Owners of 5 tonne excavators clear brush, sort demolition rubble, and load logs and stone. A bucket drops this material, so they need a five-finger hydraulic grab that rakes, picks up and holds it. Dealers will sell, fit and service it, often in a yard with hand tools. It must therefore go straight onto the machine's existing quick hitch and its one double-acting auxiliary circuit. The operator aims the grab with the excavator's own bucket movement.

The grab works outdoors in mud, grit and rain. Operators will rake with it shut and knock it sideways with the slew. Every pivot that moves under load must take grease from outside, and its pin must come out without a press.

The hitch takes two 45 mm pins at 240 mm centres and needs 156 mm clear between the faces beside it. The machine's hose kit ends in male 9/16 JIC fittings. Lifting over people is outside its use.

| Target or limit | Value |
|---|---|
| Yearly volume | 120 |
| Payload, also if caught on one fingertip | 1,000 kg |
| Oil supply | 210 bar working, 250 bar at most, 30 L/min |
| Closing force at the tips, anywhere in the travel, at 210 bar | at least 8 kN |
| Time to close from fully open | at most 2 s |
| Opening between the tips | at least 750 mm |
| Gap between neighbouring fingertips, shut | at most 130 mm |
| Sideways knock on one tip | 3 kN |
| Overall width | at most 750 mm |
| Nearer hitch pin to any fingertip | at most 1,200 mm |
| Mass | at most 320 kg |

## Design

**What loads the grab**

Three cases size it. The oil can squeeze at 250 bar. A 1,000 kg load can hang on one fingertip, which is 9.81 kN. The slew can knock one tip sideways with 3 kN. With one oil circuit there is one movement to drive, so a powered rotator is out: it would need a second circuit.

**One jaw stands still**

Two moving jaws would need a second set of levers and a link to keep them in step. The operator already aims with the bucket cylinder, so one jaw can be fixed to the head. It is also the better rake.

The fixed jaw gets three fingers and the moving jaw two, which pass between them. The moving jaw is then the narrow one, and its hinge can sit between the fixed jaw's outer tines and the head cheeks, with each pin held at both ends. Shut, the gaps between neighbouring tip plates are 114 mm beside the middle finger and 80 mm beside the outer ones.

The two hinge hubs stand 370 mm apart. A 3 kN knock at the tip, 782 mm below, becomes a couple of 3 × 782 / 370 = 6.3 kN at the hubs. A single narrow hinge in the middle would multiply that.

**Where the cylinders go**

One central cylinder with the same push would need a 71 mm bore, and it would lie in the 156 mm that the hitch needs. Two cylinders outside the outer tines would make the grab about 2 × (284 + 2 + 72 + 2 + 16 + 27) = 806 mm wide, over the limit. So each lies between a head cheek and an outer tine, 190 mm from the middle. The widest points are then the hinge pins' bolt heads, at 646 mm.

**Bore, lever and stroke**

The lever is 145 mm long and the cylinder base is 520 mm from the hinge. Between 418 and 621 mm pin to pin, the jaw turns 89°. The effective arm is 114 mm open, 145 mm near the middle and 95 mm shut, so the shut end decides the force.

- A 40 mm bore pushes 26.4 kN at 210 bar. Shut, the tips get 2 × 26.4 × 95 / 782 = 6.4 kN, which is too little.
- A 63 mm bore moves at 80 mm/s on 30 L/min and takes 2.5 s, which is too slow.
- A 50 mm bore pushes 41.2 kN. The tips get 12 kN open, 15 kN near the middle and 10 kN shut, and closing takes 203 / 127 = 1.6 s.

The rod is 30 mm. Treated as a plain 30 mm bar over the full 621 mm, it buckles at 210 kN, against a peak push of 49 kN. The barrel is honed tube, 50 × 62. Its hoop stress at 250 bar is 25 × 28 / 6 = 117 MPa.

**Jaws as closed boxes**

Each jaw has 20 mm S355 tines joined by a cross tube, a 10 mm rolled belly plate, an 8 mm back skin and 6 mm closing plates. Open frames would let one tine twist away from the others.

The moving tine is weakest through the hub's hole, where a 137 mm depth has an off-centre 76.4 mm hole and a section modulus of about 41,400 mm³. The greatest closing torque at 210 bar is 11.95 kN m. Shared by two tines, it gives 144 MPa, or 172 MPa at 250 bar, without counting the hub or the second lever plate. The payload on one tip puts 9.81 × 0.782 = 7.7 kN m into one tine, or 185 MPa. Yield is about 345 MPa at this thickness. Fatigue at the hub's weld there must still be worked out.

Each fingertip has two serrated 10 mm plates of 450 HB steel, one welded on each side of the tine. All ten are the same piece. At the belly's end a tip is 40 mm thick and about 95 mm deep, so the side knock gives 3,000 × 192 / 25,300 = 23 MPa.

**Stops at both ends**

Raking with the jaw shut must not jam the pistons against their glands. The last teeth of the moving tip plates therefore land flat on the fixed belly with 5 mm of stroke to spare. At full opening, each piston lands on the rim of its end cap.

**Pivots that live in grit**

The hinge pins are 42CrMo4, ground to 44.8 mm for 45 mm bores. At 250 bar each carries 49.1 kN from its cylinder and 9.1 kN from the tips, together 58 kN. Two hardened bushes a side, each with 52 mm of running length, see 58,000 / (2 × 52 × 45) = 12 MPa. Their flanges take side thrust and hold dust seals. The cylinder pins suit 35 mm bores and work at 26 MPa in double shear. Bending governs: 24,500 × (58.5 − 18) / 4,140 = 240 MPa in the base pin.

Every pin has a flag welded to its outer end. The flag fits over a post and is kept there by one M12 bolt and a large washer. The post takes the turning force, not the bolt.

**Making 120 a year**

Cast tines would need patterns that 120 grabs a year hardly repay. Flat pieces are laser cut, and bellies, skins and the head's cross plate are then rolled. Tabs and slots locate the ears and the fixed ribs. Bosses, hubs and cylinder pieces are turned.

Welding moves plates, so no pin bore is finished before it. The axes are bored or reamed in line on the welded jaws. Boxes need vents, and ribs must be welded before the skin covers them.

**Oil, hoses and bought parts**

Seals, nuts, nipples, adapters and hoses are bought. Both ports of a cylinder stand near its base, and a steel line feeds the rod end, so no hose runs along a moving cylinder. Four short DN6 tails end in 9/16 JIC swivels for the machine's kit.

**Assembly and service**

Bosses, posts and fixed ribs are welded to their plates on the bench. The jaws are then jigged, welded, bored and painted, and the bushes and seals pressed in. The moving jaw is offered up and its hinge pins pushed in. Cylinder bases follow, then rod eyes, hoses and head pins. A dealer frees any pin by undoing one bolt. Six nipples grease the hinge and both ends of each cylinder.

**Check against the brief**

- Closing force: met, 10 kN against 8 kN at the worst point, before friction and back pressure.
- Closing time: met, 1.6 s against 2 s.
- Opening: met, about 860 mm against 750 mm between the first teeth.
- Finger gap: met, 114 mm against 130 mm.
- Width: met, 646 mm against 750 mm.
- Reach: met, 1,067 mm against 1,200 mm.
- Hitch: the 45 mm pins (ground to 44.8 mm for play) and 240 mm centres fit. The 156 mm between bosses has nothing to spare for weld shrinkage, so they must be faced after welding.
- Oil supply: met, with fittings rated 350 bar against 250 bar.
- Hose ends: met, with four 9/16 JIC swivels for four male ends. The machine's hose kit must bring these, with a tee on each of its two lines.
- Payload: the moving tine and the oil hold it at rest. The worst position, shut, needs 206 bar and a little more for the jaw's own weight, within the 250 bar limit. Jolts and the fixed tines' stress must still be worked out, and the fixed jaw's welds tested.
- Holding the load: missed if a hose bursts.
- Side knock: the tips and hinge hold it; the welded jaws are to be tested.
- Mass: met, about 275 kg by the pieces' volumes: 153 kg for the fixed jaw and head, 86 kg for the moving jaw, and 36 kg for pins, cylinders and hoses. That leaves 45 kg for weld metal, paint, oil and the load-holding valves.
- Grease and pin removal: met, with six nipples and 0.2 mm of play.
- Raking: the stops keep forces that push the jaw shut off the pistons, but the belly's strength under them must be worked out. A force that pulls it open still rests on the oil.

These weak spots stay open:

- Full closing torque at 250 bar on one moving tine alone would give 344 MPa at the hub's hole, right at yield. The share that the tube, box and second lever take must be worked out, or the tine thickened.
- Welding the flags leaves 36 mm of each pin soft. The rod pins therefore have only 30 of their bush's 48 mm on hard skin. Their flags must be fixed with less heat.
- With the jaw shut, the rear head pin clears the rod port's fitting by only about 2 mm as it is drawn out. The manual must have the jaw half opened first.
- On opening, oil leaves the cap ends through 6 mm bores at about 14 m/s, so back pressure is to be tested.
- Worn tips must be cut off and new ones welded on. The buyer has yet to say whether dealers can weld; if not, the tips must bolt on.

One more blocks release: the model below still has no load-holding valve, and only the machine's closed valve holds the jaw, so a burst hose would drop the load. Before release, each cylinder must get a load-holding valve with its own relief, fixed straight to the cap port, and a test must show that the loaded jaw stays shut when the closing line loses its pressure. Three things have to be worked out: room for the valve, as the rod port stands only 33 mm from the cap port; a pilot line from the rod port, so that the jaw can still be opened; and the relief's setting, above the pressure that the payload needs and within the 250 bar limit.

design.py (build123d, millimetres) builds the pieces and their assembly, and ends with product, the parts list, where each made piece names the folder of its shop programs. Its other words: bodies: what moves as one, the first standing still; joins: how the copies of a body hold; joints: a tree, each at 0 in the pose drawn; holds_by: the pair that keeps a setting, or hand, or load; stops: copies that meet at the end of a range; loops: pins that close a linkage; order: each copy with the way it comes from, and how far; show: about six seconds of the product at work; stands: false if it is held, hung or bolted down; mounted: what a wall, door or bench holds; part_of: the larger machine; digs: goes into the ground; carries: the load of its use; yearly: how many are made in a year; spec: the ratings, loads, sizes and flows of such a product; drives: what moves each axis; tools: tool points with their payload. Part 1 of 2:

FILE: design.py
"""Five-finger hydraulic grab for a 5 tonne excavator: a three-tine jaw on a two-pin head, and a two-tine jaw swung by two cylinders."""
from math import acos, atan2, degrees, floor, pi, radians, sqrt, tan

from build123d import *


# Pin axes in side view, from the jaw hinge
HINGE_HEIGHT = 783.1  # the moving tips touch the ground
HINGE, BASE_PIN, ROD_PIN = (0, 0), (519, -36), (41, 139)
FRONT_PIN, REAR_PIN = (199, 198), (430, 133)  # 240 centres
FIXED_TUBE, MOVING_TUBE = (171, -53), (-107, -146)

# Plate
TINE_T, CHEEK_T, TIP_T, BELLY_T, SKIN_T = 20, 16, 10, 10, 8
WALL_T = 6  # closing plates
SLIP, SLOT_PLAY = 0.4, 0.6  # a cut hole over the turned or cold-drawn piece in it; each side of a slot over its plate

# Across the grab: the inner face of each plate, from the middle
OUTER_TINE_Y, MOVING_TINE_Y, LEVER_Y, CHEEK_Y = 264, 144, 216, 90
OUTER_EAR_Y, INNER_EAR_Y = OUTER_TINE_Y - CHEEK_T, CHEEK_Y + CHEEK_T  # each ear lies against its tine or cheek, and is lap welded to it
RAM_Y = (MOVING_TINE_Y + TINE_T + LEVER_Y) / 2
FIXED_BAY, MOVING_BAY = OUTER_TINE_Y - TINE_T / 2, 2 * MOVING_TINE_Y
FIXED_WIDTH, MOVING_WIDTH = 2 * (OUTER_TINE_Y + TINE_T + TIP_T), 2 * (MOVING_TINE_Y + TINE_T + TIP_T)
TUBE_D, TUBE_WALL, TUBE_PROUD = 60, 8, 20
FIXED_TUBE_L, MOVING_TUBE_L = 2 * (OUTER_TINE_Y + TINE_T + TUBE_PROUD), 2 * (LEVER_Y + CHEEK_T + TUBE_PROUD)

# Jaws: centres of their arcs, and the angles between which each arc runs
NOSE_R, BELLY_R, RIDGE = 62, 518, 12
FIXED_BACK, FIXED_BACK_END = (-52, -551), 16
FIXED_BELLY, FIXED_BELLY_SPAN = (-45, -590), (15.5, 66.5)
FIXED_SKIN, FIXED_SKIN_SPAN = (30, -500), (15.5, 73)
MOVING_BACK, MOVING_BACK_R, MOVING_BACK_END = (296, -409), 544, 202.5
MOVING_BELLY, MOVING_BELLY_SPAN = (390, -440), (148.5, 200.5)
MOVING_SKIN, MOVING_SKIN_SPAN = (226, -410), (141, 203)
LEVER_R, LEVER_TOP_R, LEVER_NECK_R = 60, 38, 120
FIXED_STRIP_ANGLE, MOVING_STRIP_ANGLE, VENT_D = -90, -30, 8
SKIN_OVERHANG, BELLY_OVERHANG = 1, 2  # degrees past the end plates
FIXED_RIB_T, FIXED_RIB_SPAN, MOVING_RIB_T, MOVING_RIB_SPAN, RIB_WINDOWS, RIB_WINDOW_D = 10, (30, 66), 6, (148, 198), 3, 40
RIB_GAP = 0.2  # each skin is laid on last, and clamped down in the jig until its rib bears on both sides
RIB_Y = INNER_EAR_Y + CHEEK_T / 2
TAB_L, TAB_H, RIB_TAB_SPREAD = 24, 6, 5.5  # tabs of ears and ribs, in slots of the skin under the ears; degrees each way
SLOT_ANGLE = sum(FIXED_SKIN_SPAN) / 2

# Tip plates. Both jaws carry them alike: the heel lies on a circle about the belly's centre, a little before the belly ends
HEEL_R, HEEL_LEAD, TIP_SLANT = 629, 4, 114.5
TIP_BACK, TIP_BACK_R, TIP_POINT, TIP_HEEL, TIP_ROOT_R = 218, 380, (270, 62), (-4, 18), 85  # from the heel: along the back, and toward the teeth
TEETH, FIRST_TOOTH, TOOTH_PITCH, TOOTH_CREST, TOOTH_ROOT, TOOTH_R = 3, 234, 48, 103, 83, 10
LAST_TOOTH, TAIL_LAP, TAIL_T = 90, 3, 10  # the last tooth laps the belly by so many degrees
STOP_SPAN, STOP_R = (-1.4, 1.6), 4  # its flank is the jaw's closing stop: degrees from the fixed belly's end
TIP_INSET = 8  # the tine lies this far inside its tip plates, as a trough for the weld

# Head, ears and bosses
LOBE_R, SADDLE_R, THROAT, THROAT_R, LUG_R = 61, 260, (100, 92), 52, 52
CHEEK_FOOT, CHEEK_WRAP = 44, 205  # where the cheek leaves the skin and the tube
ARCH, ARCH_R, ARCH_T, ARCH_NOTCH = (287, -42), 87, 8, 20  # the head's cross plate
EAR_R, EAR_SPAN = 45, (33.5, 52)
BOSS_D, BOSS_PROUD, BOSS_SKIRT = 74, 12, 7
EAR_BOSS_D = 62
SPIGOT_WALL, BOSS_SPIGOT_L = 5, 7.5  # each boss is centred in its plate by a spigot
COLLAR_D, COLLAR_L = 82, 9
EDGE = 1  # lead-in chamfers
UNDERCUT, UNDERCUT_L = 0.3, 2  # at the pins' shoulders, so that the flags seat

# Pins and their flags
MAIN_BORE, RAM_PIN_BORE, PIN_PLAY, PIN_LEAD = 45, 35, 0.2, 3  # head: 45 mm pins of a 5 tonne quick hitch
PIN_NECK_D, WELD_PREP = 30, 3
FLAG_W, FLAG_TAIL_W, FLAG_T, FLAG_REACH = 58, 56, 10, 65
FLAG_HOLE, FLAG_FLOAT = 34, 0.8  # the flag floats on its post, so that the bolt carries no load
FLAG_ANGLES = {HINGE: 20, BASE_PIN: 197, ROD_PIN: 223, FRONT_PIN: 0, REAR_PIN: 153}
POST_D, POST_SPIGOT_D, POST_SPIGOT_L = 30, 24, 14
SHORT_POST_L = FLAG_T + FLAG_FLOAT
LONG_POST_L = SHORT_POST_L + BOSS_PROUD
WASHER_D, WASHER_HOLE, WASHER_T = 50, 13, 6
BOLT_D, BOLT_PITCH, BOLT_L, BOLT_AF, BOLT_HEAD = 12, 1.75, 25, 18, 7.5  # ISO 4017
LOCK_HOLE, LOCK_D, LOCK_T, LOCK_GAP = 12.2, 21.1, 2.5, 8  # DIN 127 B, drawn flat
HEAD_FACE_Y, HINGE_FACE_Y, ROD_FACE_Y = CHEEK_Y + CHEEK_T + BOSS_PROUD, OUTER_TINE_Y + TINE_T + BOSS_PROUD, LEVER_Y + CHEEK_T
HEAD_PIN_L, HINGE_PIN_L = 2 * HEAD_FACE_Y, HINGE_FACE_Y - CHEEK_Y + BOSS_PROUD
BASE_PIN_L, ROD_PIN_L = OUTER_TINE_Y - INNER_EAR_Y, ROD_FACE_Y - MOVING_TINE_Y

# Hinge bearings
HUB_D = 76
HUB_SEAT, HUB_PRESS, HINGE_BUSH_L, DUST_SEAL_D, DUST_SEAL_L, DUST_SEAL_PRESS = 55, 0.05, 56, 55, 4, 0.2
BUSH_FLANGE, BUSH_ROOT_R, END_PLAY = 8, 0.5, 0.5  # the bushes' hard flanges take the side thrust, against the bosses
THRUST_FACES_Y = HEAD_FACE_Y + END_PLAY, OUTER_TINE_Y - BOSS_PROUD - END_PLAY
HUB_L = THRUST_FACES_Y[1] - THRUST_FACES_Y[0] - 2 * BUSH_FLANGE
HUB_NIPPLE_ANGLE = 150
NIPPLE_D, NIPPLE_PITCH, NIPPLE_THREAD, NIPPLE_AF, NIPPLE_SEAT_D, NIPPLE_SINK = 10, 1, 5.5, 11, 16, 1.2  # DIN 71412 A, M10 x 1
NIPPLE_HEX, NIPPLE_NECK, NIPPLE_BALL, NIPPLE_BALL_AT = 3, 4.5, 6.5, 8

# Cylinders: places along them are from the base pin
BARREL_D, ROD_D = 62, 30  # honed tube 50 H8 x 62 and hard-chromed bar 30 f7, both as sold
BORE, STROKE, SHORTEST = 50, 203, 418  # ISO 3320 bore
SPARE_STROKE = 5  # left between piston and gland when the jaws meet
EYE_D, BASE_EYE_L, ROD_EYE_L, BASE_NIPPLE_ANGLE = 60, 72, 48, 75
EYE_SEAT, EYE_PRESS, ROD_SEAT, EYE_PLAY = 42, 0.08, 25, 2
GREASE_GROOVE, GREASE_DEPTH, GREASE_HOLE = 5, 0.7, 3
BARREL_START, BARREL_END = 40, 365
ROOT_D, ROOT_GAP, WELD_BEVEL = 52, 2, 3  # a 60 degree V for the cap's weld, which fills it; the root run melts the last 1 mm of the wall
CAP_START, CAP_NECK_D, CAP_NECK_END, CAP_CONE_END = 20, 48, 31, 34
CAP_FLOOR, CAP_RIM, CAP_RECESS_D, CAP_WAY = 40, 67, 37, 10  # the piston's face lands on the rim, with its nut free in the recess
GLAND_THREAD, GLAND_PITCH, GLAND_THREAD_L, RELIEF_L, GLAND_RELIEF_D = 54, 1.5, 20, 4, 51.8
BARREL_THREAD_L, GLAND_CORE, CORE_L, SEAL_LEAD = 22, 52.4, 27, 4  # the barrel's thread runs out, with no relief groove
GLAND_FLANGE, GLAND_BODY, GLAND_NOSE_D, GLAND_BORE, SLIDE = 10, 44, 40, 30.1, 0.1
SPANNER_D, SPANNER_DEPTH, SPANNER_PCD = 5, 6, 50
CUP_D, CUP_L, CUP_AT = 38, 6.3, 14  # groove of the ISO 5597 section
WIPER_D, WIPER_L, WIPER_AT, WIPER_MOUTH, WIPER_H = 38, 5, 2, 35.5, 8  # groove of the ISO 6195 A section
GLAND_RING, GLAND_GROOVE_D, GLAND_GROOVE_L, GLAND_GROOVE_AT, BACKUP_L, BACKUP_GAP = (45, 3), 45.2, 5.5, 44, 1.4, 1
PISTON_D, PISTON_L, PISTON_SEAL_D, PISTON_SEAL_L = 49.6, 38, 39, 4.2  # ISO 7425-1 groove
WEAR_RING_D, WEAR_RING_L, WEAR_RING_AT = 45, 5.6, 6  # ISO 10766 grooves
WEAR_RINGS_AT, WEAR_RING_GAP = (WEAR_RING_AT, PISTON_L - WEAR_RING_AT - WEAR_RING_L), 6
PISTON_BORE, PISTON_RING, PISTON_RECESS_D, PISTON_RECESS_L, PISTON_RECESS_AT = 20.05, (20, 2), 23.2, 2.8, 27
LIP, SEAL_ROOM, ROD_SHOULDER_D = 0.7, 0.6, 28.5
SPIGOT_D, SPIGOT_PITCH, SPIGOT_L, SPIGOT_THREAD_L = 20, 1.5, 63, 30
NUT_AF, NUT_H, NUT_CROWN = 30, 17, 5  # ISO 10512
PORT_D, PORT_FOOT, PORT_TOP, CAP_PORT_AT = 22, 29.5, 68, 57
ROD_PORT_AT = 90
OIL_WAY, CROSS_WAY = 7, 6
PORT_THREAD, PORT_PITCH, PORT_THREAD_L, PORT_DRILL, PORT_DRILL_L = 13.16, 1.337, 14.5, 11.8, 17  # G1/4, ISO 228
LINE_D, LINE_WALL, LINE_HEIGHT, LINE_R, LINE_SLOPE, LINE_END_AT = 8, 1, 46, 16, 40, 315
LINE_SOCKET, LINE_SOCKET_D = 6, 8.2
LINE_BOSS_D, LINE_BOSS_TOE, LINE_BOSS_TOP = 14, -7.5, 11.5  # along its axis, from the barrel's crown
LINE_START_AT = ROD_PORT_AT + PORT_D / 2 - LINE_SOCKET
LINE_KNEE_AT = LINE_END_AT - (LINE_HEIGHT - BARREL_D / 2) / tan(radians(LINE_SLOPE))
BARREL_L = BARREL_END - BARREL_START
GLAND_FACE = BARREL_END + GLAND_FLANGE
GLAND_L = GLAND_FACE - (CAP_RIM + PISTON_L + STROKE + SPARE_STROKE)
ROD_L = SHORTEST - ROD_SEAT - (CAP_RIM + PISTON_L - SPIGOT_L)
EAR_BOSS_L = OUTER_EAR_Y - (RAM_Y + BASE_EYE_L / 2 + EYE_PLAY)
LONG_EAR_BOSS_L = RAM_Y - BASE_EYE_L / 2 - EYE_PLAY - (INNER_EAR_Y + CHEEK_T)

# Hoses
ADAPTER_AF, ADAPTER_HEX, ADAPTER_STUD, JIC_D, JIC_PITCH, JIC_L, JIC_GRIP = 19, 8, 12, 14.29, 1.411, 14, 11  # 9/16-18 JIC, ISO 8434-2
SWIVEL_AF, SWIVEL_L, NECK_D, NECK_L, FERRULE_D, FERRULE_L, HOSE_GRIP = 17.5, 16, 11, 5, 17, 33, 29
HOSE_D, HOSE_BORE, HOSE_L, NEAR_BEND, FAR_BEND = 13, 6.4, 185, 37, 57
HOSE_LEANS = (130, 100, 60, 145)  # the way each hose bows, about its port
HOSE_END_L = SWIVEL_L + NECK_L + FERRULE_L

# Ratings
WORKING_BAR, PEAK_BAR, LITRES_A_MINUTE, PAYLOAD = 210, 250, 30, 1000
SIDE_KNOCK = 3000  # N on one tip, from the excavator's slew


def polar(centre, radius, angle):
    return Vector(centre) + Vector(radius, 0).rotate(Axis.Z, angle)


def bearing(start, end):
    way = Vector(end) - Vector(start)
    return degrees(atan2(way.Y, way.X))


def apart(a, b):
    return (Vector(b) - Vector(a)).length


def corner_angle(a, b, opposite):
    return degrees(acos((a * a + b * b - opposite * opposite) / (2 * a * b)))


def meet(a, from_a, b, from_b):
    """The point at these distances from a and b, on the left of the way from a to b."""
    return polar(a, from_a, bearing(a, b) + corner_angle(from_a, apart(a, b), from_b))


def reach(start, angle, centre, radius):
    """How far a ray runs until it meets a circle."""
    off = Vector(centre) - start
    along = off.dot(polar((0, 0), 1, angle))
    half = sqrt(radius ** 2 - off.length ** 2 + along ** 2)
    return along - half if along > half else along + half


def outline(*rounds):
    """A plate's outline, anticlockwise, as a belt round circles (centre, radius). Radius 0 is a corner, a negative one a hollow."""
    runs = []
    for (a, ra), (b, rb) in zip(rounds, rounds[1:] + rounds[:1]):
        normal = bearing(a, b) - degrees(acos(round((ra - rb) / apart(a, b), 12)))
        runs.append((polar(a, ra, normal), polar(b, rb, normal), normal))
    with BuildSketch() as sketch:
        with BuildLine():
            for (centre, radius), (_, arrive, before), (leave, onward, after) in zip(rounds, runs[-1:] + runs, runs):
                if radius:
                    sweep_angle = (after - before) % (360 if radius > 0 else -360)
                    ThreePointArc(arrive, polar(centre, radius, before + sweep_angle / 2), leave)
                if apart(leave, onward) > 0.001:
                    Line(leave, onward)
        make_face()
    return sketch.sketch


def half_section(*corners):
    """The half section of a round piece, from corners (diameter, z)."""
    with BuildSketch(Plane.XZ) as sketch:
        Polygon(*[(d / 2, z) for d, z in corners], align=None)
    return sketch.sketch


def band(inner, outer, start, length):
    """The half section of a ring or a groove."""
    return half_section((inner, start), (outer, start), (outer, start + length), (inner, start + length))


def post_at(pin):
    return polar(pin, FLAG_REACH, FLAG_ANGLES[pin])


def post_hole(pin):
    return post_at(pin), POST_SPIGOT_D + SLIP


def boss_hole(pin, bore):
    return pin, bore + 2 * SPIGOT_WALL + SLIP


def on_fixed_tip(along, across):
    return polar(polar(FIXED_HEEL, along, FIXED_TIP_ANGLE), across, FIXED_TIP_ANGLE - 90)


def on_moving_tip(along, across):
    return polar(polar(MOVING_HEEL, along, MOVING_TIP_ANGLE), across, MOVING_TIP_ANGLE + 90)


def wall(start, end, first, second):
    """A flat wall on the line from start to end that fits between two circles: its middle, its angle and its height."""
    middle, angle = (start + end) / 2, bearing(start, end)
    faces = [polar(middle, side * WALL_T / 2, angle + 90) for side in (-1, 0, 1)]
    back, on = min(reach(p, angle + 180, *first) for p in faces), min(reach(p, angle, *second) for p in faces)
    return polar(middle, (on - back) / 2, angle), angle, floor(10 * (back + on)) / 10


def strip(tube, angle, belly):
    return wall(polar(tube, TUBE_D / 2, angle), polar(tube, TUBE_D, angle), (tube, TUBE_D / 2), (belly, BELLY_R))


def end_wall(skin, skin_r, skin_angle, belly, belly_angle):
    return wall(polar(skin, skin_r, skin_angle), polar(belly, BELLY_R, belly_angle), (skin, skin_r), (belly, BELLY_R))


# Each skin starts on its cross tube. A strip under the tube and a plate at the tips close each jaw's box
FIXED_SKIN_R, MOVING_SKIN_R = apart(FIXED_SKIN, FIXED_TUBE) + TUBE_D / 2, apart(MOVING_SKIN, MOVING_TUBE) + TUBE_D / 2
DECK_R = FIXED_SKIN_R + SKIN_T
FIXED_STRIP, MOVING_STRIP = strip(FIXED_TUBE, FIXED_STRIP_ANGLE, FIXED_BELLY), strip(MOVING_TUBE, MOVING_STRIP_ANGLE, MOVING_BELLY)
FIXED_END = end_wall(FIXED_SKIN, FIXED_SKIN_R, FIXED_SKIN_SPAN[0] + SKIN_OVERHANG, FIXED_BELLY, FIXED_BELLY_SPAN[0] + BELLY_OVERHANG)
MOVING_END = end_wall(MOVING_SKIN, MOVING_SKIN_R, MOVING_SKIN_SPAN[1] - SKIN_OVERHANG, MOVING_BELLY, MOVING_BELLY_SPAN[1] - BELLY_OVERHANG)
ARCH_SPAN = bearing(ARCH, meet(ARCH, ARCH_R + ARCH_T, FIXED_SKIN, DECK_R)), bearing(ARCH, meet(FIXED_SKIN, DECK_R, ARCH, ARCH_R + ARCH_T)) % 360
FIXED_HEEL, FIXED_TIP_ANGLE = polar(FIXED_BELLY, HEEL_R, FIXED_BELLY_SPAN[0] + HEEL_LEAD), FIXED_BELLY_SPAN[0] + HEEL_LEAD - TIP_SLANT
MOVING_HEEL, MOVING_TIP_ANGLE = polar(MOVING_BELLY, HEEL_R, MOVING_BELLY_SPAN[1] - HEEL_LEAD), MOVING_BELLY_SPAN[1] - HEEL_LEAD + TIP_SLANT
TINE_END = [(TIP_BACK - TIP_INSET / 2, TIP_INSET), (TIP_POINT[0] - 1.5 * TIP_INSET, TIP_POINT[1]),
            (FIRST_TOOTH + TIP_INSET, TOOTH_ROOT - TIP_INSET / 2), (LAST_TOOTH + TIP_INSET, TOOTH_ROOT - TIP_INSET / 2)]

# Travel: open, the pistons stand on their end caps; shut, the moving tips lie on the fixed belly
RAM_LENGTH = apart(BASE_PIN, ROD_PIN)
RAM_OUT = RAM_LENGTH - SHORTEST
JAW_OPEN, JAW_POSE, JAW_SHUT = (corner_angle(apart(HINGE, BASE_PIN), apart(HINGE, ROD_PIN), length) for length in (SHORTEST, RAM_LENGTH, SHORTEST + STROKE))
UPWARD, DOWNWARD = (Align.CENTER, Align.CENTER, Align.MIN), (Align.CENTER, Align.CENTER, Align.MAX)


def end_edges(part):
    levels = part.edges().group_by(Axis.Z)
    return levels[0] + levels[-1]


def plate(shape, thickness, *holes):
    """A cut plate with holes (centre, diameter)."""
    with BuildPart() as part:
        with BuildSketch():
            add(shape)
            for centre, diameter in holes:
                with Locations(centre):
                    Circle(diameter / 2, mode=Mode.SUBTRACT)
        extrude(amount=thickness)
    return part.part


def tabbed(shape, start, *angles):
    """An outline with tabs for the fixed skin's slots; they start at this radius and all point one way."""
    with BuildSketch() as sketch:
        add(shape)
        with Locations(*[polar(FIXED_SKIN, start, angle) for angle in angles]):
            Rectangle(2 * TAB_H, TAB_L, rotation=SLOT_ANGLE)
    return sketch.sketch


def rolled(radius, thickness, span, width):
    """A plate rolled about Z to an inside radius, starting on +X."""
    with BuildPart() as part:
        revolve(band(2 * radius, 2 * (radius + thickness), -width / 2, width), Axis.Z, span[1] - span[0])
    return part.part


def ring(inner, outer, length, edge=0):
    with BuildPart() as part:
        revolve(band(inner, outer, 0, length), Axis.Z)
        if edge:
            chamfer(part.edges().filter_by(GeomType.CIRCLE), edge)
    return part.part


def fixed_finger(heel):
    """What all three fixed tines share: the seat of the belly plate, and the end between the tip plates."""
    end = [on_fixed_tip(*corner) for corner in reversed(TINE_END)]
    return [(polar(FIXED_BELLY, BELLY_R, FIXED_BELLY_SPAN[1]), 0), (FIXED_BELLY, -BELLY_R), (polar(FIXED_BELLY, BELLY_R, FIXED_BELLY_SPAN[0]), 0),
            *[(corner, 0) for corner in end], (meet(end[-1], TIP_BACK_R, heel, TIP_BACK_R), TIP_BACK_R), (heel, 0)]


def make_outer_tine():
    back_r = apart(FIXED_BACK, HINGE) + NOSE_R
    step = polar(FIXED_BELLY, BELLY_R - BELLY_T, FIXED_BELLY_SPAN[1])
    shape = outline((HINGE, NOSE_R), (step, 0), *fixed_finger(polar(FIXED_BACK, back_r, FIXED_BACK_END)), (FIXED_BACK, back_r))
    return plate(shape, TINE_T, boss_hole(HINGE, MAIN_BORE), (FIXED_TUBE, TUBE_D + SLIP), post_hole(HINGE))


def make_middle_tine():
    back_r = DECK_R + RIDGE
    shape = outline((FIXED_TUBE, TUBE_D / 2 + SKIN_T + RIDGE), *fixed_finger(polar(FIXED_SKIN, back_r, bearing(FIXED_SKIN, FIXED_HEEL))), (FIXED_SKIN, back_r))
    return plate(shape, TINE_T, (FIXED_TUBE, TUBE_D + SLIP))


def lever_top():
    neck = meet(ROD_PIN, LEVER_TOP_R + LEVER_NECK_R, HINGE, LEVER_R + LEVER_NECK_R)
    return [(HINGE, LEVER_R), (neck, -LEVER_NECK_R), (ROD_PIN, LEVER_TOP_R)]


def make_moving_tine():
    heel, end = polar(MOVING_BACK, MOVING_BACK_R, MOVING_BACK_END), [on_moving_tip(*corner) for corner in TINE_END]
    shape = outline(*lever_top(), (MOVING_BACK, MOVING_BACK_R), (heel, 0), (meet(heel, TIP_BACK_R, end[0], TIP_BACK_R), TIP_BACK_R), *[(corner, 0) for corner in end],
                    (polar(MOVING_BELLY, BELLY_R, MOVING_BELLY_SPAN[1]), 0), (MOVING_BELLY, -BELLY_R), (polar(MOVING_BELLY, BELLY_R, MOVING_BELLY_SPAN[0]), 0),
                    (polar(MOVING_BELLY, BELLY_R - BELLY_T, MOVING_BELLY_SPAN[0]), 0))
    return plate(shape, TINE_T, (HINGE, HUB_D + SLIP), (ROD_PIN, RAM_PIN_BORE), (MOVING_TUBE, TUBE_D + SLIP))


def make_lever_cheek():
    return plate(outline(*lever_top(), (MOVING_TUBE, LEVER_R)), CHEEK_T,
                 (HINGE, HUB_D + SLIP), (ROD_PIN, RAM_PIN_BORE), (MOVING_TUBE, TUBE_D + SLIP), post_hole(ROD_PIN))


def shut_tip(point):
    """A point of the fixed jaw as a moving tip plate meets it, with the jaw shut."""
    return (Vector(point).rotate(Axis.Z, JAW_POSE - JAW_SHUT) - MOVING_HEEL).rotate(Axis.Z, -MOVING_TIP_ANGLE)


def make_tip_plate():
    teeth = [corner for k in range(TEETH) for corner in ((FIRST_TOOTH - k * TOOTH_PITCH, TOOTH_CREST), (FIRST_TOOTH - (k + 0.5) * TOOTH_PITCH, TOOTH_ROOT))]
    stop = [shut_tip(polar(FIXED_BELLY, BELLY_R - BELLY_T, FIXED_BELLY_SPAN[0] + angle)) for angle in STOP_SPAN]
    belly, end = polar((0, 0), HEEL_R, 180 - TIP_SLANT), HEEL_LEAD - TIP_SLANT + degrees(SLOT_PLAY / BELLY_R)
    lap_r = BELLY_R - BELLY_T - SLOT_PLAY
    tail, slot = [polar(belly, r, end - TAIL_LAP) for r in (lap_r - TAIL_T, lap_r)], [polar(belly, r, end) for r in (lap_r, BELLY_R + SLOT_PLAY)]
    with BuildPart() as part:
        with BuildSketch() as sketch:
            with BuildLine():
                RadiusArc((0, 0), (TIP_BACK, 0), -TIP_BACK_R)
                Polyline((TIP_BACK, 0), TIP_POINT, *teeth[:-1], stop[0])
                RadiusArc(*stop, BELLY_T - BELLY_R)
                Polyline(stop[1], *tail)
                RadiusArc(tail[1], slot[0], -lap_r)
                Line(*slot)
                RadiusArc(slot[1], TIP_HEEL, TIP_ROOT_R)
                Line(TIP_HEEL, (0, 0))
            make_face()
            fillet(sketch.vertices().filter_by_position(Axis.X, stop[0].X + 1, TIP_POINT[0] + 1), TOOTH_R)
            fillet([sketch.vertices().sort_by_distance(corner)[0] for corner in stop], STOP_R)
            fillet(sketch.vertices().sort_by(Axis.X)[:2], TOOTH_R / 3)
        extrude(amount=TIP_T)
    return part.part


def head_cheek(*holes):
    """Two lobes for the hitch, a foot on the skin, and an arm that is the hinge's inner lug."""
    saddle = meet(FRONT_PIN, LOBE_R + SADDLE_R, REAR_PIN, LOBE_R + SADDLE_R)
    seat_r = (TUBE_D + SLIP) / 2
    shape = outline((REAR_PIN, LOBE_R), (saddle, -SADDLE_R), (FRONT_PIN, LOBE_R), (THROAT, -THROAT_R), (HINGE, LUG_R),
                    (polar(FIXED_TUBE, seat_r, CHEEK_WRAP), 0), (FIXED_TUBE, -seat_r), (polar(FIXED_SKIN, DECK_R, FIXED_SKIN_SPAN[1]), 0),
                    (FIXED_SKIN, -DECK_R), (polar(FIXED_SKIN, DECK_R, CHEEK_FOOT), 0))
    return plate(shape, CHEEK_T, *[boss_hole(pin, MAIN_BORE) for pin in (HINGE, FRONT_PIN, REAR_PIN)], *holes)


def make_near_cheek():
    return head_cheek(post_hole(FRONT_PIN), post_hole(REAR_PIN))


def make_far_cheek():
    return head_cheek()


def cylinder_ear(*holes):
    shape = outline((BASE_PIN, EAR_R), (polar(FIXED_SKIN, DECK_R, EAR_SPAN[1]), 0), (FIXED_SKIN, -DECK_R), (polar(FIXED_SKIN, DECK_R, EAR_SPAN[0]), 0))
    return plate(tabbed(shape, DECK_R, SLOT_ANGLE), CHEEK_T, boss_hole(BASE_PIN, RAM_PIN_BORE), *holes)


def make_outer_ear():
    return cylinder_ear(post_hole(BASE_PIN))


def make_inner_ear():
    return cylinder_ear()


def slotted(radius, thickness, span, width, slots):
    """A rolled plate with slots (along its middle layer, z, length, width), each given by its centre."""
    with BuildPart() as part:
        add(rolled(radius, thickness, span, width))
        for along, z, length, wide in slots:
            start, angle = (degrees(size / (radius + thickness / 2)) for size in (along - length / 2, length))
            revolve(band(radius, 3 * radius, z - wide / 2, wide).rotate(Axis.Z, start), Axis.Z, angle, mode=Mode.SUBTRACT)
    return part.part


def arch_notches():
    return [(radians(angle) * (ARCH_R + ARCH_T / 2), 0, 2 * ARCH_NOTCH, TINE_T + 2 * SLOT_PLAY) for angle in (0, ARCH_SPAN[1] - ARCH_SPAN[0])]


def make_head_arch():
    """Ties the cheeks together; notched over the middle tine at both ends."""
    return slotted(ARCH_R, ARCH_T, ARCH_SPAN, 2 * CHEEK_Y, arch_notches())


def make_fixed_belly():
    return rolled(BELLY_R - BELLY_T, BELLY_T, FIXED_BELLY_SPAN, FIXED_WIDTH)


def make_moving_belly():
    return rolled(BELLY_R - BELLY_T, BELLY_T, MOVING_BELLY_SPAN, MOVING_WIDTH)


def skin_slots():
    """For both ears and the rib. They are symmetric about the skin's middle, so that it serves either bay."""
    tabs = [(0, y + CHEEK_T / 2, CHEEK_T) for y in (INNER_EAR_Y, OUTER_EAR_Y)] + [(side * RIB_TAB_SPREAD, RIB_Y, FIXED_RIB_T) for side in (-1, 1)]
    return [(radians(SLOT_ANGLE + off - FIXED_SKIN_SPAN[0]) * (FIXED_SKIN_R + SKIN_T / 2), y - (TINE_T + FIXED_BAY) / 2, TAB_L + 3 * SLOT_PLAY, thickness + 2 * SLOT_PLAY)
            for off, y, thickness in tabs]


def make_fixed_skin():
    return slotted(FIXED_SKIN_R, SKIN_T, FIXED_SKIN_SPAN, FIXED_BAY, skin_slots())


def make_moving_skin():
    return rolled(MOVING_SKIN_R, SKIN_T, MOVING_SKIN_SPAN, MOVING_BAY)


def closing_plate(height, width, vent=0):
    with BuildPart() as part:
        Box(height, width, WALL_T, align=UPWARD)
        if vent:
            Hole(vent / 2)
    return part.part


def make_fixed_strip():
    return closing_plate(FIXED_STRIP[2], FIXED_BAY)


def make_moving_strip():
    return closing_plate(MOVING_STRIP[2], MOVING_BAY)


def make_fixed_end_plate():
    return closing_plate(FIXED_END[2], FIXED_BAY, VENT_D)


def make_moving_end_plate():
    return closing_plate(MOVING_END[2], MOVING_BAY, VENT_D)


def rib(skin, skin_r, belly, belly_r, span):
    """The outline of a rib between skin and belly, and its windows."""
    def foot(angle):
        return reach(Vector(skin), angle, belly, belly_r)

    first, last = span
    shape = outline((polar(skin, skin_r, first), 0), (skin, skin_r), (polar(skin, skin_r, last), 0),
                    (polar(skin, foot(last), last), 0), (belly, -belly_r), (polar(skin, foot(first), first), 0))
    angles = [first + (last - first) * k / (RIB_WINDOWS + 1) for k in range(1, RIB_WINDOWS + 1)]
    return shape, [(polar(skin, (skin_r + foot(angle)) / 2, angle), RIB_WINDOW_D) for angle in angles]


def make_fixed_rib():
    """Under each inner ear and its cheek. It is tabbed into the skin and welded from both sides before the skin is laid on."""
    shape, windows = rib(FIXED_SKIN, FIXED_SKIN_R, FIXED_BELLY, BELLY_R + RIB_GAP, FIXED_RIB_SPAN)
    return plate(tabbed(shape, FIXED_SKIN_R, SLOT_ANGLE - RIB_TAB_SPREAD, SLOT_ANGLE + RIB_TAB_SPREAD), FIXED_RIB_T, *windows)


def make_moving_rib():
    """Welded on the belly from both sides before the skin is laid on."""
    shape, windows = rib(MOVING_SKIN, MOVING_SKIN_R - RIB_GAP, MOVING_BELLY, BELLY_R, MOVING_RIB_SPAN)
    return plate(shape, MOVING_RIB_T, *windows)


def make_fixed_tube():
    return ring(TUBE_D - 2 * TUBE_WALL, TUBE_D, FIXED_TUBE_L, EDGE)


def make_moving_tube():
    return ring(TUBE_D - 2 * TUBE_WALL, TUBE_D, MOVING_TUBE_L, EDGE)


def boss(bore, diameter, length, spigot_l):
    """A collar that flares into the plate that it is welded on, with a spigot in that plate's hole."""
    skirt, spigot = diameter + 2 * BOSS_SKIRT, bore + 2 * SPIGOT_WALL
    with BuildPart() as part:
        revolve(half_section((bore, -spigot_l), (spigot, -spigot_l), (spigot, 0), (skirt, 0), (skirt, EDGE), (diameter, BOSS_SKIRT), (diameter, length), (bore, length)), Axis.Z)
        chamfer(end_edges(part), EDGE)
    return part.part


def make_pin_boss():
    return boss(MAIN_BORE, BOSS_D, BOSS_PROUD, BOSS_SPIGOT_L)


def make_ear_boss():
    return boss(RAM_PIN_BORE, EAR_BOSS_D, EAR_BOSS_L, CHEEK_T)


def make_long_ear_boss():
    return boss(RAM_PIN_BORE, EAR_BOSS_D, LONG_EAR_BOSS_L, CHEEK_T)


def make_tube_collar():
    bore = TUBE_D + SLIP
    with BuildPart() as part:
        revolve(half_section((bore, 0), (COLLAR_D, 0), (COLLAR_D, EDGE), (bore + 2 * EDGE, COLLAR_L), (bore, COLLAR_L)), Axis.Z)
    return part.part


def post(length):
    """Stands through a flag and takes its torque; the washer is bolted down on its end."""
    with BuildPart() as part:
        Cylinder(POST_D / 2, length, align=UPWARD)
        Cylinder(POST_SPIGOT_D / 2, POST_SPIGOT_L, align=DOWNWARD)
        chamfer(end_edges(part), EDGE)
        Hole(BOLT_D / 2)
    return part.part


def make_long_post():
    return post(LONG_POST_L)


def make_short_post():
    return post(SHORT_POST_L)


def pin(bore, length):
    """A plain pin, hardened and ground by itself; its soft neck is then welded in the flag, which lies on the shoulder."""
    d = bore - PIN_PLAY
    with BuildPart() as part:
        revolve(half_section((0, -length), (d - PIN_LEAD, -length), (d, PIN_LEAD - length), (d, 0), (0, 0)), Axis.Z)
        Cylinder(PIN_NECK_D / 2, FLAG_T, align=UPWARD)
        revolve(band(PIN_NECK_D - 2 * UNDERCUT, d, 0, UNDERCUT_L), Axis.Z, mode=Mode.SUBTRACT)
        chamfer(part.edges().sort_by(Axis.Z)[-1], WELD_PREP)
    return part.part


def make_head_pin():
    return pin(MAIN_BORE, HEAD_PIN_L)


def make_hinge_pin():
    return pin(MAIN_BORE, HINGE_PIN_L)


def make_base_pin():
    return pin(RAM_PIN_BORE, BASE_PIN_L)


def make_rod_pin():
    return pin(RAM_PIN_BORE, ROD_PIN_L)


def make_pin_flag():
    eye, tail = (0, 0), (FLAG_REACH, 0)
    return plate(outline((eye, FLAG_W / 2), (tail, FLAG_TAIL_W / 2)), FLAG_T, (eye, PIN_NECK_D + SLIP), (tail, FLAG_HOLE))


def make_flag_washer():
    with BuildPart() as part:
        Cylinder(WASHER_D / 2, WASHER_T, align=UPWARD)
        Hole(WASHER_HOLE / 2)
    return part.part


def sleeve(bore, diameter, length):
    """A hub or an eye about its middle, with the spot face and thread of a grease nipple on +X."""
    with BuildPart() as part:
        revolve(band(bore, diameter, -length / 2, length), Axis.Z)
        with Locations(Plane.YZ.offset(diameter / 2)):
            CounterBoreHole(NIPPLE_D / 2, NIPPLE_SEAT_D / 2, NIPPLE_SINK, diameter / 2)
    return part.part


def make_hinge_hub():
    """One plain bore, so that a bar can finish both hubs in line from outside the jaw."""
    with BuildPart() as part:
        add(sleeve(HUB_SEAT, HUB_D, HUB_L))
        chamfer(end_edges(part), EDGE)
    return part.part


def make_hinge_bush():
    """From its thrust face inward. It is pressed home on its flange, which holds the dust seal."""
    body = HUB_SEAT + HUB_PRESS
    with BuildPart() as part:
        revolve(half_section((DUST_SEAL_D, 0), (BOSS_D, 0), (BOSS_D, BUSH_FLANGE), (body, BUSH_FLANGE), (body, HINGE_BUSH_L),
                             (MAIN_BORE, HINGE_BUSH_L), (MAIN_BORE, DUST_SEAL_L), (DUST_SEAL_D, DUST_SEAL_L)), Axis.Z)
        chamfer(end_edges(part), EDGE / 2)
        for level, rank in ((BUSH_FLANGE, 0), (DUST_SEAL_L, -1)):
            fillet(part.edges().filter_by_position(Axis.Z, level - SLIDE, level + SLIDE).sort_by(SortBy.RADIUS)[rank], BUSH_ROOT_R)
    return part.part


def make_base_eye():
    with BuildPart() as part:
        add(sleeve(EYE_SEAT, EYE_D, BASE_EYE_L))
        chamfer(end_edges(part), EDGE)
    return part.part


def make_rod_eye():
    with BuildPart() as part:
        add(sleeve(EYE_SEAT, EYE_D, ROD_EYE_L))
        chamfer(end_edges(part), EDGE)
        with BuildSketch(Plane.YZ.offset(-ROD_SEAT)):
            Circle(ROD_D / 2)
        extrude(amount=-EYE_D, mode=Mode.SUBTRACT)
    return part.part


def eye_bush(length):
    """Grooved outside and inside, so that grease reaches the pin however the bush is turned."""
    with BuildPart() as part:
        revolve(band(RAM_PIN_BORE, EYE_SEAT + EYE_PRESS, -length / 2, length), Axis.Z)
        chamfer(end_edges(part), EDGE / 2)
        revolve(band(EYE_SEAT - 2 * GREASE_DEPTH, EYE_D, -GREASE_GROOVE / 2, GREASE_GROOVE), Axis.Z, mode=Mode.SUBTRACT)
        revolve(band(0, RAM_PIN_BORE + 2 * GREASE_DEPTH, -GREASE_GROOVE / 2, GREASE_GROOVE), Axis.Z, mode=Mode.SUBTRACT)
        with BuildSketch(Plane.YZ):
            Circle(GREASE_HOLE / 2)
        extrude(amount=EYE_D, mode=Mode.SUBTRACT)
    return part.part


def make_base_bush():
    return eye_bush(BASE_EYE_L)


def make_rod_bush():
    return eye_bush(ROD_EYE_L)


# The cylinder's pieces lie along Z, with the ports toward +X
def make_barrel():
    thread_end, core_end = BARREL_L - BARREL_THREAD_L, BARREL_L - CORE_L
    with BuildPart() as part:
        revolve(half_section((BORE, EDGE / 2), (BORE + EDGE, 0), (ROOT_D, 0), (BARREL_D, WELD_BEVEL), (BARREL_D, BARREL_L), (GLAND_THREAD, BARREL_L), (GLAND_THREAD, thread_end),
                             (GLAND_CORE, thread_end - 1.5 * GLAND_PITCH), (GLAND_CORE, core_end), (BORE, core_end - SEAL_LEAD)), Axis.Z)
        with BuildSketch(Plane.YZ):
            with Locations((0, CAP_PORT_AT - BARREL_START), (0, LINE_END_AT - BARREL_START)):
                Circle(OIL_WAY / 2)
        extrude(amount=BARREL_D, mode=Mode.SUBTRACT)
    return part.part


def make_end_cap():
    """About the base pin: its neck is coped to the eye. Its skirt backs the weld, passes the oil and stops the piston."""
    root = BARREL_START - ROOT_GAP
    with BuildPart() as part:
        revolve(half_section((0, CAP_START), (CAP_NECK_D, CAP_START), (CAP_NECK_D, CAP_NECK_END), (BARREL_D, CAP_CONE_END), (BARREL_D, root - WELD_BEVEL), (ROOT_D, root),
                             (ROOT_D, BARREL_START), (BORE - SLIDE, BARREL_START), (BORE - SLIDE, CAP_RIM), (CAP_RECESS_D, CAP_RIM), (CAP_RECESS_D, CAP_FLOOR), (0, CAP_FLOOR)), Axis.Z)
        chamfer(part.edges().group_by(Axis.Z)[-1], EDGE / 2)
        Cylinder(EYE_D / 2, BASE_EYE_L, rotation=(90, 0, 0), mode=Mode.SUBTRACT)
        with Locations((0, 0, CAP_PORT_AT)):
            Cylinder(CAP_WAY / 2, BARREL_D, rotation=(0, 90, 0), mode=Mode.SUBTRACT)
    return part.part


def port_boss(floor_at):
    """A G1/4 port (ISO 1179-1) along Z, about the barrel's axis and coped to it."""
    with BuildPart() as part:
        revolve(band(0, PORT_D, PORT_FOOT, PORT_TOP - PORT_FOOT), Axis.Z)
        chamfer(part.edges().sort_by(Axis.Z)[-1], EDGE / 2)
        Cylinder(BARREL_D / 2, BARREL_D, rotation=(90, 0, 0), mode=Mode.SUBTRACT)
        with Locations((0, 0, PORT_TOP)):
            CounterBoreHole(PORT_DRILL / 2, PORT_THREAD / 2, PORT_THREAD_L, PORT_DRILL_L)
            Hole(OIL_WAY / 2, PORT_TOP - floor_at)
    return part.part


def make_cap_port():
    return port_boss(0)


def make_rod_port():
    """Blind toward the barrel: its oil leaves sideways into the transfer line."""
    with BuildPart() as part:
        add(port_boss(LINE_HEIGHT - OIL_WAY))
        with Locations(Plane((0, PORT_D / 2, LINE_HEIGHT), z_dir=(0, 1, 0))):
            CounterBoreHole(CROSS_WAY / 2, LINE_SOCKET_D / 2, LINE_SOCKET, PORT_D / 2)
    return part.part


def make_line_boss():
    """A socket along Z for the transfer line, about the barrel's crown and coped to it on the slant."""
    with BuildPart() as part:
        revolve(band(CROSS_WAY, LINE_BOSS_D, LINE_BOSS_TOE, LINE_BOSS_TOP - LINE_BOSS_TOE), Axis.Z)
        chamfer(part.edges().group_by(Axis.Z)[-1].sort_by(SortBy.RADIUS)[-1], EDGE)
        with Locations((0, 0, LINE_BOSS_TOP)):
            Hole(LINE_SOCKET_D / 2, LINE_SOCKET)
        with Locations(Rot(LINE_SLOPE - 90, 0, 0) * Pos(0, 0, -BARREL_D / 2)):
            Cylinder(BARREL_D / 2, BARREL_D, rotation=(90, 0, 0), mode=Mode.SUBTRACT)
    return part.part


def line_corners():
    end = Vector(BARREL_D / 2, 0, LINE_END_AT) + Vector(0, 0, LINE_SOCKET - LINE_BOSS_TOP).rotate(Axis.Y, -LINE_SLOPE)
    return Vector(LINE_HEIGHT, 0, LINE_START_AT), Vector(LINE_HEIGHT, 0, LINE_KNEE_AT), end


def make_transfer_line():
    with BuildPart() as part:
        with BuildLine():
            FilletPolyline(*line_corners(), radius=LINE_R)
        with BuildSketch(Plane((LINE_HEIGHT, 0, LINE_START_AT))):
            Circle(LINE_D / 2)
            Circle(LINE_D / 2 - LINE_WALL, mode=Mode.SUBTRACT)
        sweep()
    return part.part


def make_piston_rod():
    with BuildPart() as part:
        revolve(half_section((0, 0), (SPIGOT_D, 0), (SPIGOT_D, SPIGOT_L), (ROD_SHOULDER_D, SPIGOT_L), (ROD_D, SPIGOT_L + SEAL_LEAD), (ROD_D, ROD_L), (0, ROD_L)), Axis.Z)
        chamfer(part.edges().sort_by(Axis.Z)[0], EDGE)
    return part.part


def make_piston():
    with BuildPart() as part:
        revolve(band(PISTON_BORE, PISTON_D, 0, PISTON_L), Axis.Z)
        chamfer(end_edges(part), EDGE / 2)
        revolve(band(PISTON_SEAL_D, BORE, (PISTON_L - PISTON_SEAL_L) / 2, PISTON_SEAL_L), Axis.Z, mode=Mode.SUBTRACT)
        for start in WEAR_RINGS_AT:
            revolve(band(WEAR_RING_D, BORE, start, WEAR_RING_L), Axis.Z, mode=Mode.SUBTRACT)
        revolve(band(0, PISTON_RECESS_D, PISTON_RECESS_AT, PISTON_RECESS_L), Axis.Z, mode=Mode.SUBTRACT)
    return part.part


def make_gland():
    """From its outer face inward. Its nose keeps the piston's rings off the rod-end oil way when the cylinder is tested by itself."""
    relief_end, thread_end, body_end = GLAND_FLANGE + RELIEF_L, GLAND_FLANGE + GLAND_THREAD_L, GLAND_FLANGE + GLAND_BODY
    with BuildPart() as part:
        revolve(half_section((GLAND_BORE, WIPER_AT), (WIPER_MOUTH, WIPER_AT), (WIPER_MOUTH, 0), (BARREL_D, 0),
                             (BARREL_D, GLAND_FLANGE), (GLAND_RELIEF_D, GLAND_FLANGE), (GLAND_RELIEF_D, relief_end),
                             (GLAND_THREAD, relief_end), (GLAND_THREAD, thread_end - EDGE), (GLAND_THREAD - 2 * EDGE, thread_end), (BORE - SLIDE, thread_end),
                             (BORE - SLIDE, body_end - EDGE), (BORE - SLIDE - 2 * EDGE, body_end), (GLAND_NOSE_D, body_end), (GLAND_NOSE_D, GLAND_L), (GLAND_BORE, GLAND_L)), Axis.Z)
        chamfer(end_edges(part), EDGE / 2)
        revolve(band(GLAND_GROOVE_D, BORE, GLAND_GROOVE_AT, GLAND_GROOVE_L), Axis.Z, mode=Mode.SUBTRACT)
        revolve(band(0, CUP_D, CUP_AT, CUP_L), Axis.Z, mode=Mode.SUBTRACT)
        revolve(band(0, WIPER_D, WIPER_AT, WIPER_L), Axis.Z, mode=Mode.SUBTRACT)
        with PolarLocations(SPANNER_PCD / 2, 2):
            Hole(SPANNER_D / 2, SPANNER_DEPTH)
    return part.part


# Bought parts
def hexagon(across_flats, z=0):
    with BuildSketch(Plane.XY.offset(z)) as sketch:
        RegularPolygon(across_flats / 2, 6, major_radius=False)
    return sketch.sketch


def crowned_hexagon(across_flats, z, height):
    bevel = across_flats / 16
    with BuildPart() as part:
        extrude(hexagon(across_flats, z), height)
        revolve(half_section((0, z), (across_flats - 0.2, z), (1.17 * across_flats, z + bevel), (1.17 * across_flats, z + height - bevel),
                             (across_flats - 0.2, z + height), (0, z + height)), Axis.Z, mode=Mode.INTERSECT)
    return part.part


def make_flag_bolt():
    with BuildPart() as part:
        Cylinder(BOLT_D / 2, BOLT_L, align=DOWNWARD)
        chamfer(part.edges().sort_by(Axis.Z)[0], BOLT_D / 20)
        add(crowned_hexagon(BOLT_AF, 0, BOLT_HEAD))
    return part.part


def make_spring_washer():
    with BuildPart() as part:
        revolve(band(LOCK_HOLE, LOCK_D, 0, LOCK_T), Axis.Z, 360 - LOCK_GAP)
    return part.part


def make_piston_nut():
    with BuildPart() as part:
        add(crowned_hexagon(NUT_AF, 0, NUT_H))
        with Locations((0, 0, NUT_H)):
            Cone(0.47 * NUT_AF, 0.4 * NUT_AF, NUT_CROWN, align=UPWARD)
        Hole(SPIGOT_D / 2)
    return part.part


def make_grease_nipple():
    with BuildPart() as part:
        Cylinder(NIPPLE_D / 2, NIPPLE_THREAD, align=DOWNWARD)
        extrude(hexagon(NIPPLE_AF), NIPPLE_HEX)
        Cylinder(NIPPLE_NECK / 2, NIPPLE_BALL_AT, align=UPWARD)
        with Locations((0, 0, NIPPLE_BALL_AT)):
            Sphere(NIPPLE_BALL / 2)
    return part.part


def o_ring(bore, cord):
    with BuildPart() as part:
        Torus((bore + cord) / 2, cord / 2)
    return part.part


def make_gland_o_ring():
    return o_ring(*GLAND_RING)


def make_piston_o_ring():
    return o_ring(*PISTON_RING)


def split_ring(groove, length, gap):
    """Springs over a land into its groove; the gap is in degrees."""
    with BuildPart() as part:
        revolve(band(groove, BORE - SLIDE / 2, 0, length), Axis.Z, 360 - gap)
    return part.part


def make_backup_ring():
    return split_ring(GLAND_GROOVE_D, BACKUP_L, BACKUP_GAP)


def make_wear_ring():
    return split_ring(WEAR_RING_D, WEAR_RING_L - SLIDE, WEAR_RING_GAP)


def make_piston_seal():
    """Drawn free: its crown stands proud of the bore."""
    width = PISTON_SEAL_L - SEAL_ROOM
    with BuildPart() as part:
        revolve(half_section((PISTON_SEAL_D, 0), (BORE - EDGE, 0), (BORE + 2 * LIP, width / 4), (BORE + 2 * LIP, 3 * width / 4), (BORE - EDGE, width), (PISTON_SEAL_D, width)), Axis.Z)
    return part.part


def lip_seal(shaft, seat, length, outer_lip):
    """Drawn free, with its lips toward +Z."""
    middle = (shaft + seat) / 2
    with BuildPart() as part:
        revolve(half_section((shaft, 0), (seat, 0), (seat + 2 * outer_lip, length), (middle + 2 * LIP, length), (middle + LIP, length / 3),
                             (middle - LIP, length / 3), (middle - 2 * LIP, length), (shaft - 2 * LIP, length)), Axis.Z)
    return part.part


def make_rod_seal():
    return lip_seal(ROD_D, CUP_D, CUP_L - SEAL_ROOM, LIP / 2)


def make_rod_wiper():
    """Drawn free: its lip reaches out through the gland's mouth."""
    heel, foot = ROD_D + EDGE, WIPER_L - SLIDE
    with BuildPart() as part:
        revolve(half_section((heel, 0), (WIPER_D, 0), (WIPER_D, foot), (WIPER_MOUTH - SEAL_ROOM, foot), (heel, WIPER_H), (ROD_D - 2 * LIP, WIPER_H), (heel, foot)), Axis.Z)
    return part.part


def make_dust_seal():
    return lip_seal(MAIN_BORE, DUST_SEAL_D + DUST_SEAL_PRESS, DUST_SEAL_L, 0)


def make_port_adapter():
    """G1/4 stud with its own soft seal (ISO 1179-2), to a male 9/16 JIC cone."""
    with BuildPart() as part:
        Cylinder(PORT_THREAD / 2, ADAPTER_STUD, align=DOWNWARD)
        Cylinder(JIC_D / 2, ADAPTER_HEX + JIC_L, align=UPWARD)
        add(crowned_hexagon(ADAPTER_AF, 0, ADAPTER_HEX))
        Hole(OIL_WAY / 2)
    return part.part


def make_hose_end():
    """Swivel nut, neck and crimped ferrule."""
    with BuildPart() as part:
        add(crowned_hexagon(SWIVEL_AF, 0, SWIVEL_L))
        revolve(band(0, NECK_D, SWIVEL_L, NECK_L), Axis.Z)
        revolve(band(0, FERRULE_D, SWIVEL_L + NECK_L, FERRULE_L), Axis.Z)
        revolve(band(HOSE_BORE, HOSE_D, HOSE_END_L - HOSE_GRIP, HOSE_GRIP), Axis.Z, mode=Mode.SUBTRACT)
        revolve(band(0, JIC_D, 0, JIC_GRIP), Axis.Z, mode=Mode.SUBTRACT)
        Hole(CROSS_WAY / 2)
    return part.part


def hose_path(bend):
    with BuildLine(Plane.XZ) as path:
        Line((0, -HOSE_GRIP), (0, 0))
        bow = JernArc((0, 0), (0, 1), HOSE_L / radians(bend), -bend)
        Line(bow @ 1, bow @ 1 + (bow % 1) * HOSE_GRIP)
    return path.wire()


def hose_tip(bend):
    """Where the free end's fitting sits on a hose."""
    radius = HOSE_L / radians(bend)
    return Pos(radius, 0, 0) * Rot(0, bend, 0) * Pos(-radius, 0, HOSE_END_L) * Rot(180, 0, 0)


def hose(bend):
    with BuildPart() as part:
        with BuildSketch(Plane.XY.offset(-HOSE_GRIP)):
            Circle(HOSE_D / 2)
            Circle(HOSE_BORE / 2, mode=Mode.SUBTRACT)
        sweep(path=hose_path(bend))
    return part.part


def make_near_hose():
    return hose(NEAR_BEND)


def make_far_hose():
    return hose(FAR_BEND)


# Places
SIDES = (-1, 1)  # near, far
SIDE_VIEW = Pos(0, 0, HINGE_HEIGHT) * Rot(90, 0, 0)
OVER = Rot(180, 0, 0)
RAM_ANGLE = bearing(BASE_PIN, ROD_PIN)

def at(point, y=0, angle=0):
    """A point of the side view, y across the grab; Z looks toward the near side."""
    return SIDE_VIEW * Pos(Vector(point) + Vector(0, 0, -y)) * Rot(0, 0, angle)


def facing(point, y, side, angle=0):
    return at(point, y, angle) * OVER if side > 0 else at(point, y, angle)


def outward(point, y, angle=0):
    return [facing(point, side * y, side, angle) for side in SIDES]


def inward(point, y):
    return [facing(point, side * y, -side) for side in SIDES]


def pair(y, thickness):
    return [at(HINGE, -y), at(HINGE, y + thickness)]


def across(closure, y=0):
    return at(closure[0], y, closure[1]) * Rot(90, 0, 0) * Pos(0, 0, -WALL_T / 2)


def along_rams(z, turn=Location()):
    return [ram * Pos(0, 0, z) * turn for ram in RAMS]


def placed(piece, places):
    return [place * piece for place in places]


BAYS = [side * (TINE_T + FIXED_BAY) / 2 for side in SIDES]
RAMS = [at(BASE_PIN, side * RAM_Y, RAM_ANGLE) * Plane((0, 0, 0), x_dir=(0, -1, 0), z_dir=(1, 0, 0)).location for side in SIDES]
ON_BARREL = Plane((0, 0, 0), x_dir=(0, 1, 0), z_dir=(1, 0, 0)).location
PISTON_AT = CAP_RIM + RAM_OUT
ROD_END = PISTON_AT + PISTON_L - SPIGOT_L
TIPS = ([facing(FIXED_HEEL, k * (OUTER_TINE_Y + TINE_T / 2) + (side * (TINE_T + TIP_T) - TIP_T) / 2, 1, FIXED_TIP_ANGLE) for k in (-1, 0, 1) for side in SIDES]
        + [facing(MOVING_HEEL, k * (MOVING_TINE_Y + TINE_T / 2) + (side * (TINE_T + TIP_T) + TIP_T) / 2, -1, MOVING_TIP_ANGLE) for k in SIDES for side in SIDES])
BOSSES = [place for axis in (FRONT_PIN, REAR_PIN, HINGE) for place in outward(axis, CHEEK_Y + CHEEK_T) + inward(axis, CHEEK_Y)]
BOSSES += outward(HINGE, OUTER_TINE_Y + TINE_T) + inward(HINGE, OUTER_TINE_Y)
HEAD_PINS = [at(axis, -HEAD_FACE_Y, FLAG_ANGLES[axis]) for axis in (FRONT_PIN, REAR_PIN)]
HINGE_PINS, BASE_PINS, ROD_PINS = (outward(axis, y, FLAG_ANGLES[axis]) for axis, y in ((HINGE, HINGE_FACE_Y), (BASE_PIN, OUTER_TINE_Y), (ROD_PIN, ROD_FACE_Y)))
FLAGS = HEAD_PINS + HINGE_PINS + BASE_PINS + ROD_PINS
HUBS = [at(HINGE, side * sum(THRUST_FACES_Y) / 2, HUB_NIPPLE_ANGLE) for side in SIDES]
HINGE_BUSHES = outward(HINGE, THRUST_FACES_Y[0]) + inward(HINGE, THRUST_FACES_Y[1])
BASE_EYES, ROD_EYES = ([at(axis, side * RAM_Y, angle) for side in SIDES] for axis, angle in ((BASE_PIN, BASE_NIPPLE_ANGLE), (ROD_PIN, RAM_ANGLE)))
NIPPLES = [place * Pos(d / 2 - NIPPLE_SINK, 0, 0) * Rot(0, 90, 0) for places, d in ((HUBS, HUB_D), (BASE_EYES + ROD_EYES, EYE_D)) for place in places]
PORTS = along_rams(CAP_PORT_AT, ON_BARREL) + along_rams(ROD_PORT_AT, ON_BARREL)
LINE_BOSSES = along_rams(LINE_END_AT, ON_BARREL * Pos(0, 0, BARREL_D / 2) * Rot(90 - LINE_SLOPE, 0, 0))
SWIVELS = [port * Pos(0, 0, PORT_TOP + ADAPTER_HEX + JIC_L - JIC_GRIP) for port in PORTS]
HOSES = [swivel * Pos(0, 0, HOSE_END_L) * Rot(0, 0, lean) for swivel, lean in zip(SWIVELS, HOSE_LEANS)]
FREE_ENDS = [place * hose_tip(bend) for place, bend in zip(HOSES, (NEAR_BEND, FAR_BEND) * 2)]

if __name__ == "__main__":
    assembly = Compound(children=[
        *placed(make_outer_tine(), pair(OUTER_TINE_Y, TINE_T)),  # Outer tine
        at(HINGE, TINE_T / 2) * make_middle_tine(),  # Middle tine-1
        at(FIXED_TUBE, FIXED_TUBE_L / 2) * make_fixed_tube(),  # Fixed tube-1
        at(FIXED_BELLY, 0, FIXED_BELLY_SPAN[0]) * make_fixed_belly(),  # Fixed belly-1
        *placed(make_fixed_skin(), [facing(FIXED_SKIN, y, side, angle) for y, side, angle in zip(BAYS, SIDES, FIXED_SKIN_SPAN)]),  # Fixed skin
        *placed(make_fixed_strip(), [across(FIXED_STRIP, y) for y in BAYS]),  # Fixed strip
        *placed(make_fixed_end_plate(), [across(FIXED_END, y) for y in BAYS]),  # Fixed end plate
        *placed(make_fixed_rib(), pair(RIB_Y - FIXED_RIB_T / 2, FIXED_RIB_T)),  # Fixed rib
        at(HINGE, -CHEEK_Y) * make_near_cheek(),  # Near cheek-1
        at(HINGE, CHEEK_Y + CHEEK_T) * make_far_cheek(),  # Far cheek-1
        at(ARCH, 0, ARCH_SPAN[0]) * make_head_arch(),  # Head arch-1
        *placed(make_outer_ear(), pair(OUTER_EAR_Y, CHEEK_T)),  # Outer ear
        *placed(make_inner_ear(), pair(INNER_EAR_Y, CHEEK_T)),  # Inner ear
        *placed(make_pin_boss(), BOSSES),  # Pin boss
        *placed(make_ear_boss(), inward(BASE_PIN, OUTER_EAR_Y)),  # Ear boss
        *placed(make_long_ear_boss(), outward(BASE_PIN, INNER_EAR_Y + CHEEK_T)),  # Long ear boss
        *placed(make_tube_collar(), outward(FIXED_TUBE, OUTER_TINE_Y + TINE_T) + outward(MOVING_TUBE, ROD_FACE_Y)),  # Tube collar
        *placed(make_tip_plate(), TIPS),  # Tip plate
        *placed(make_moving_tine(), pair(MOVING_TINE_Y, TINE_T)),  # Moving tine
        *placed(make_lever_cheek(), pair(LEVER_Y, CHEEK_T)),  # Lever cheek
        at(MOVING_TUBE, MOVING_TUBE_L / 2) * make_moving_tube(),  # Moving tube-1
        at(MOVING_BELLY, 0, MOVING_BELLY_SPAN[0]) * make_moving_belly(),  # Moving belly-1
        at(MOVING_SKIN, 0, MOVING_SKIN_SPAN[0]) * make_moving_skin(),  # Moving skin-1
        across(MOVING_STRIP) * make_moving_strip(),  # Moving strip-1
        across(MOVING_END) * make_moving_end_plate(),  # Moving end plate-1
        at(HINGE, MOVING_RIB_T / 2) * make_moving_rib(),  # Moving rib-1
        *placed(make_hinge_hub(), HUBS),  # Hinge hub
        *placed(make_hinge_bush(), HINGE_BUSHES),  # Hinge bush
        *placed(make_dust_seal(), [bush * Pos(0, 0, DUST_SEAL_L) * OVER for bush in HINGE_BUSHES]),  # Dust seal
        *placed(make_head_pin(), HEAD_PINS),  # Head pin
        *placed(make_hinge_pin(), HINGE_PINS),  # Hinge pin
        *placed(make_base_pin(), BASE_PINS),  # Base pin
        *placed(make_rod_pin(), ROD_PINS),  # Rod pin
        *placed(make_pin_flag(), FLAGS),  # Pin flag
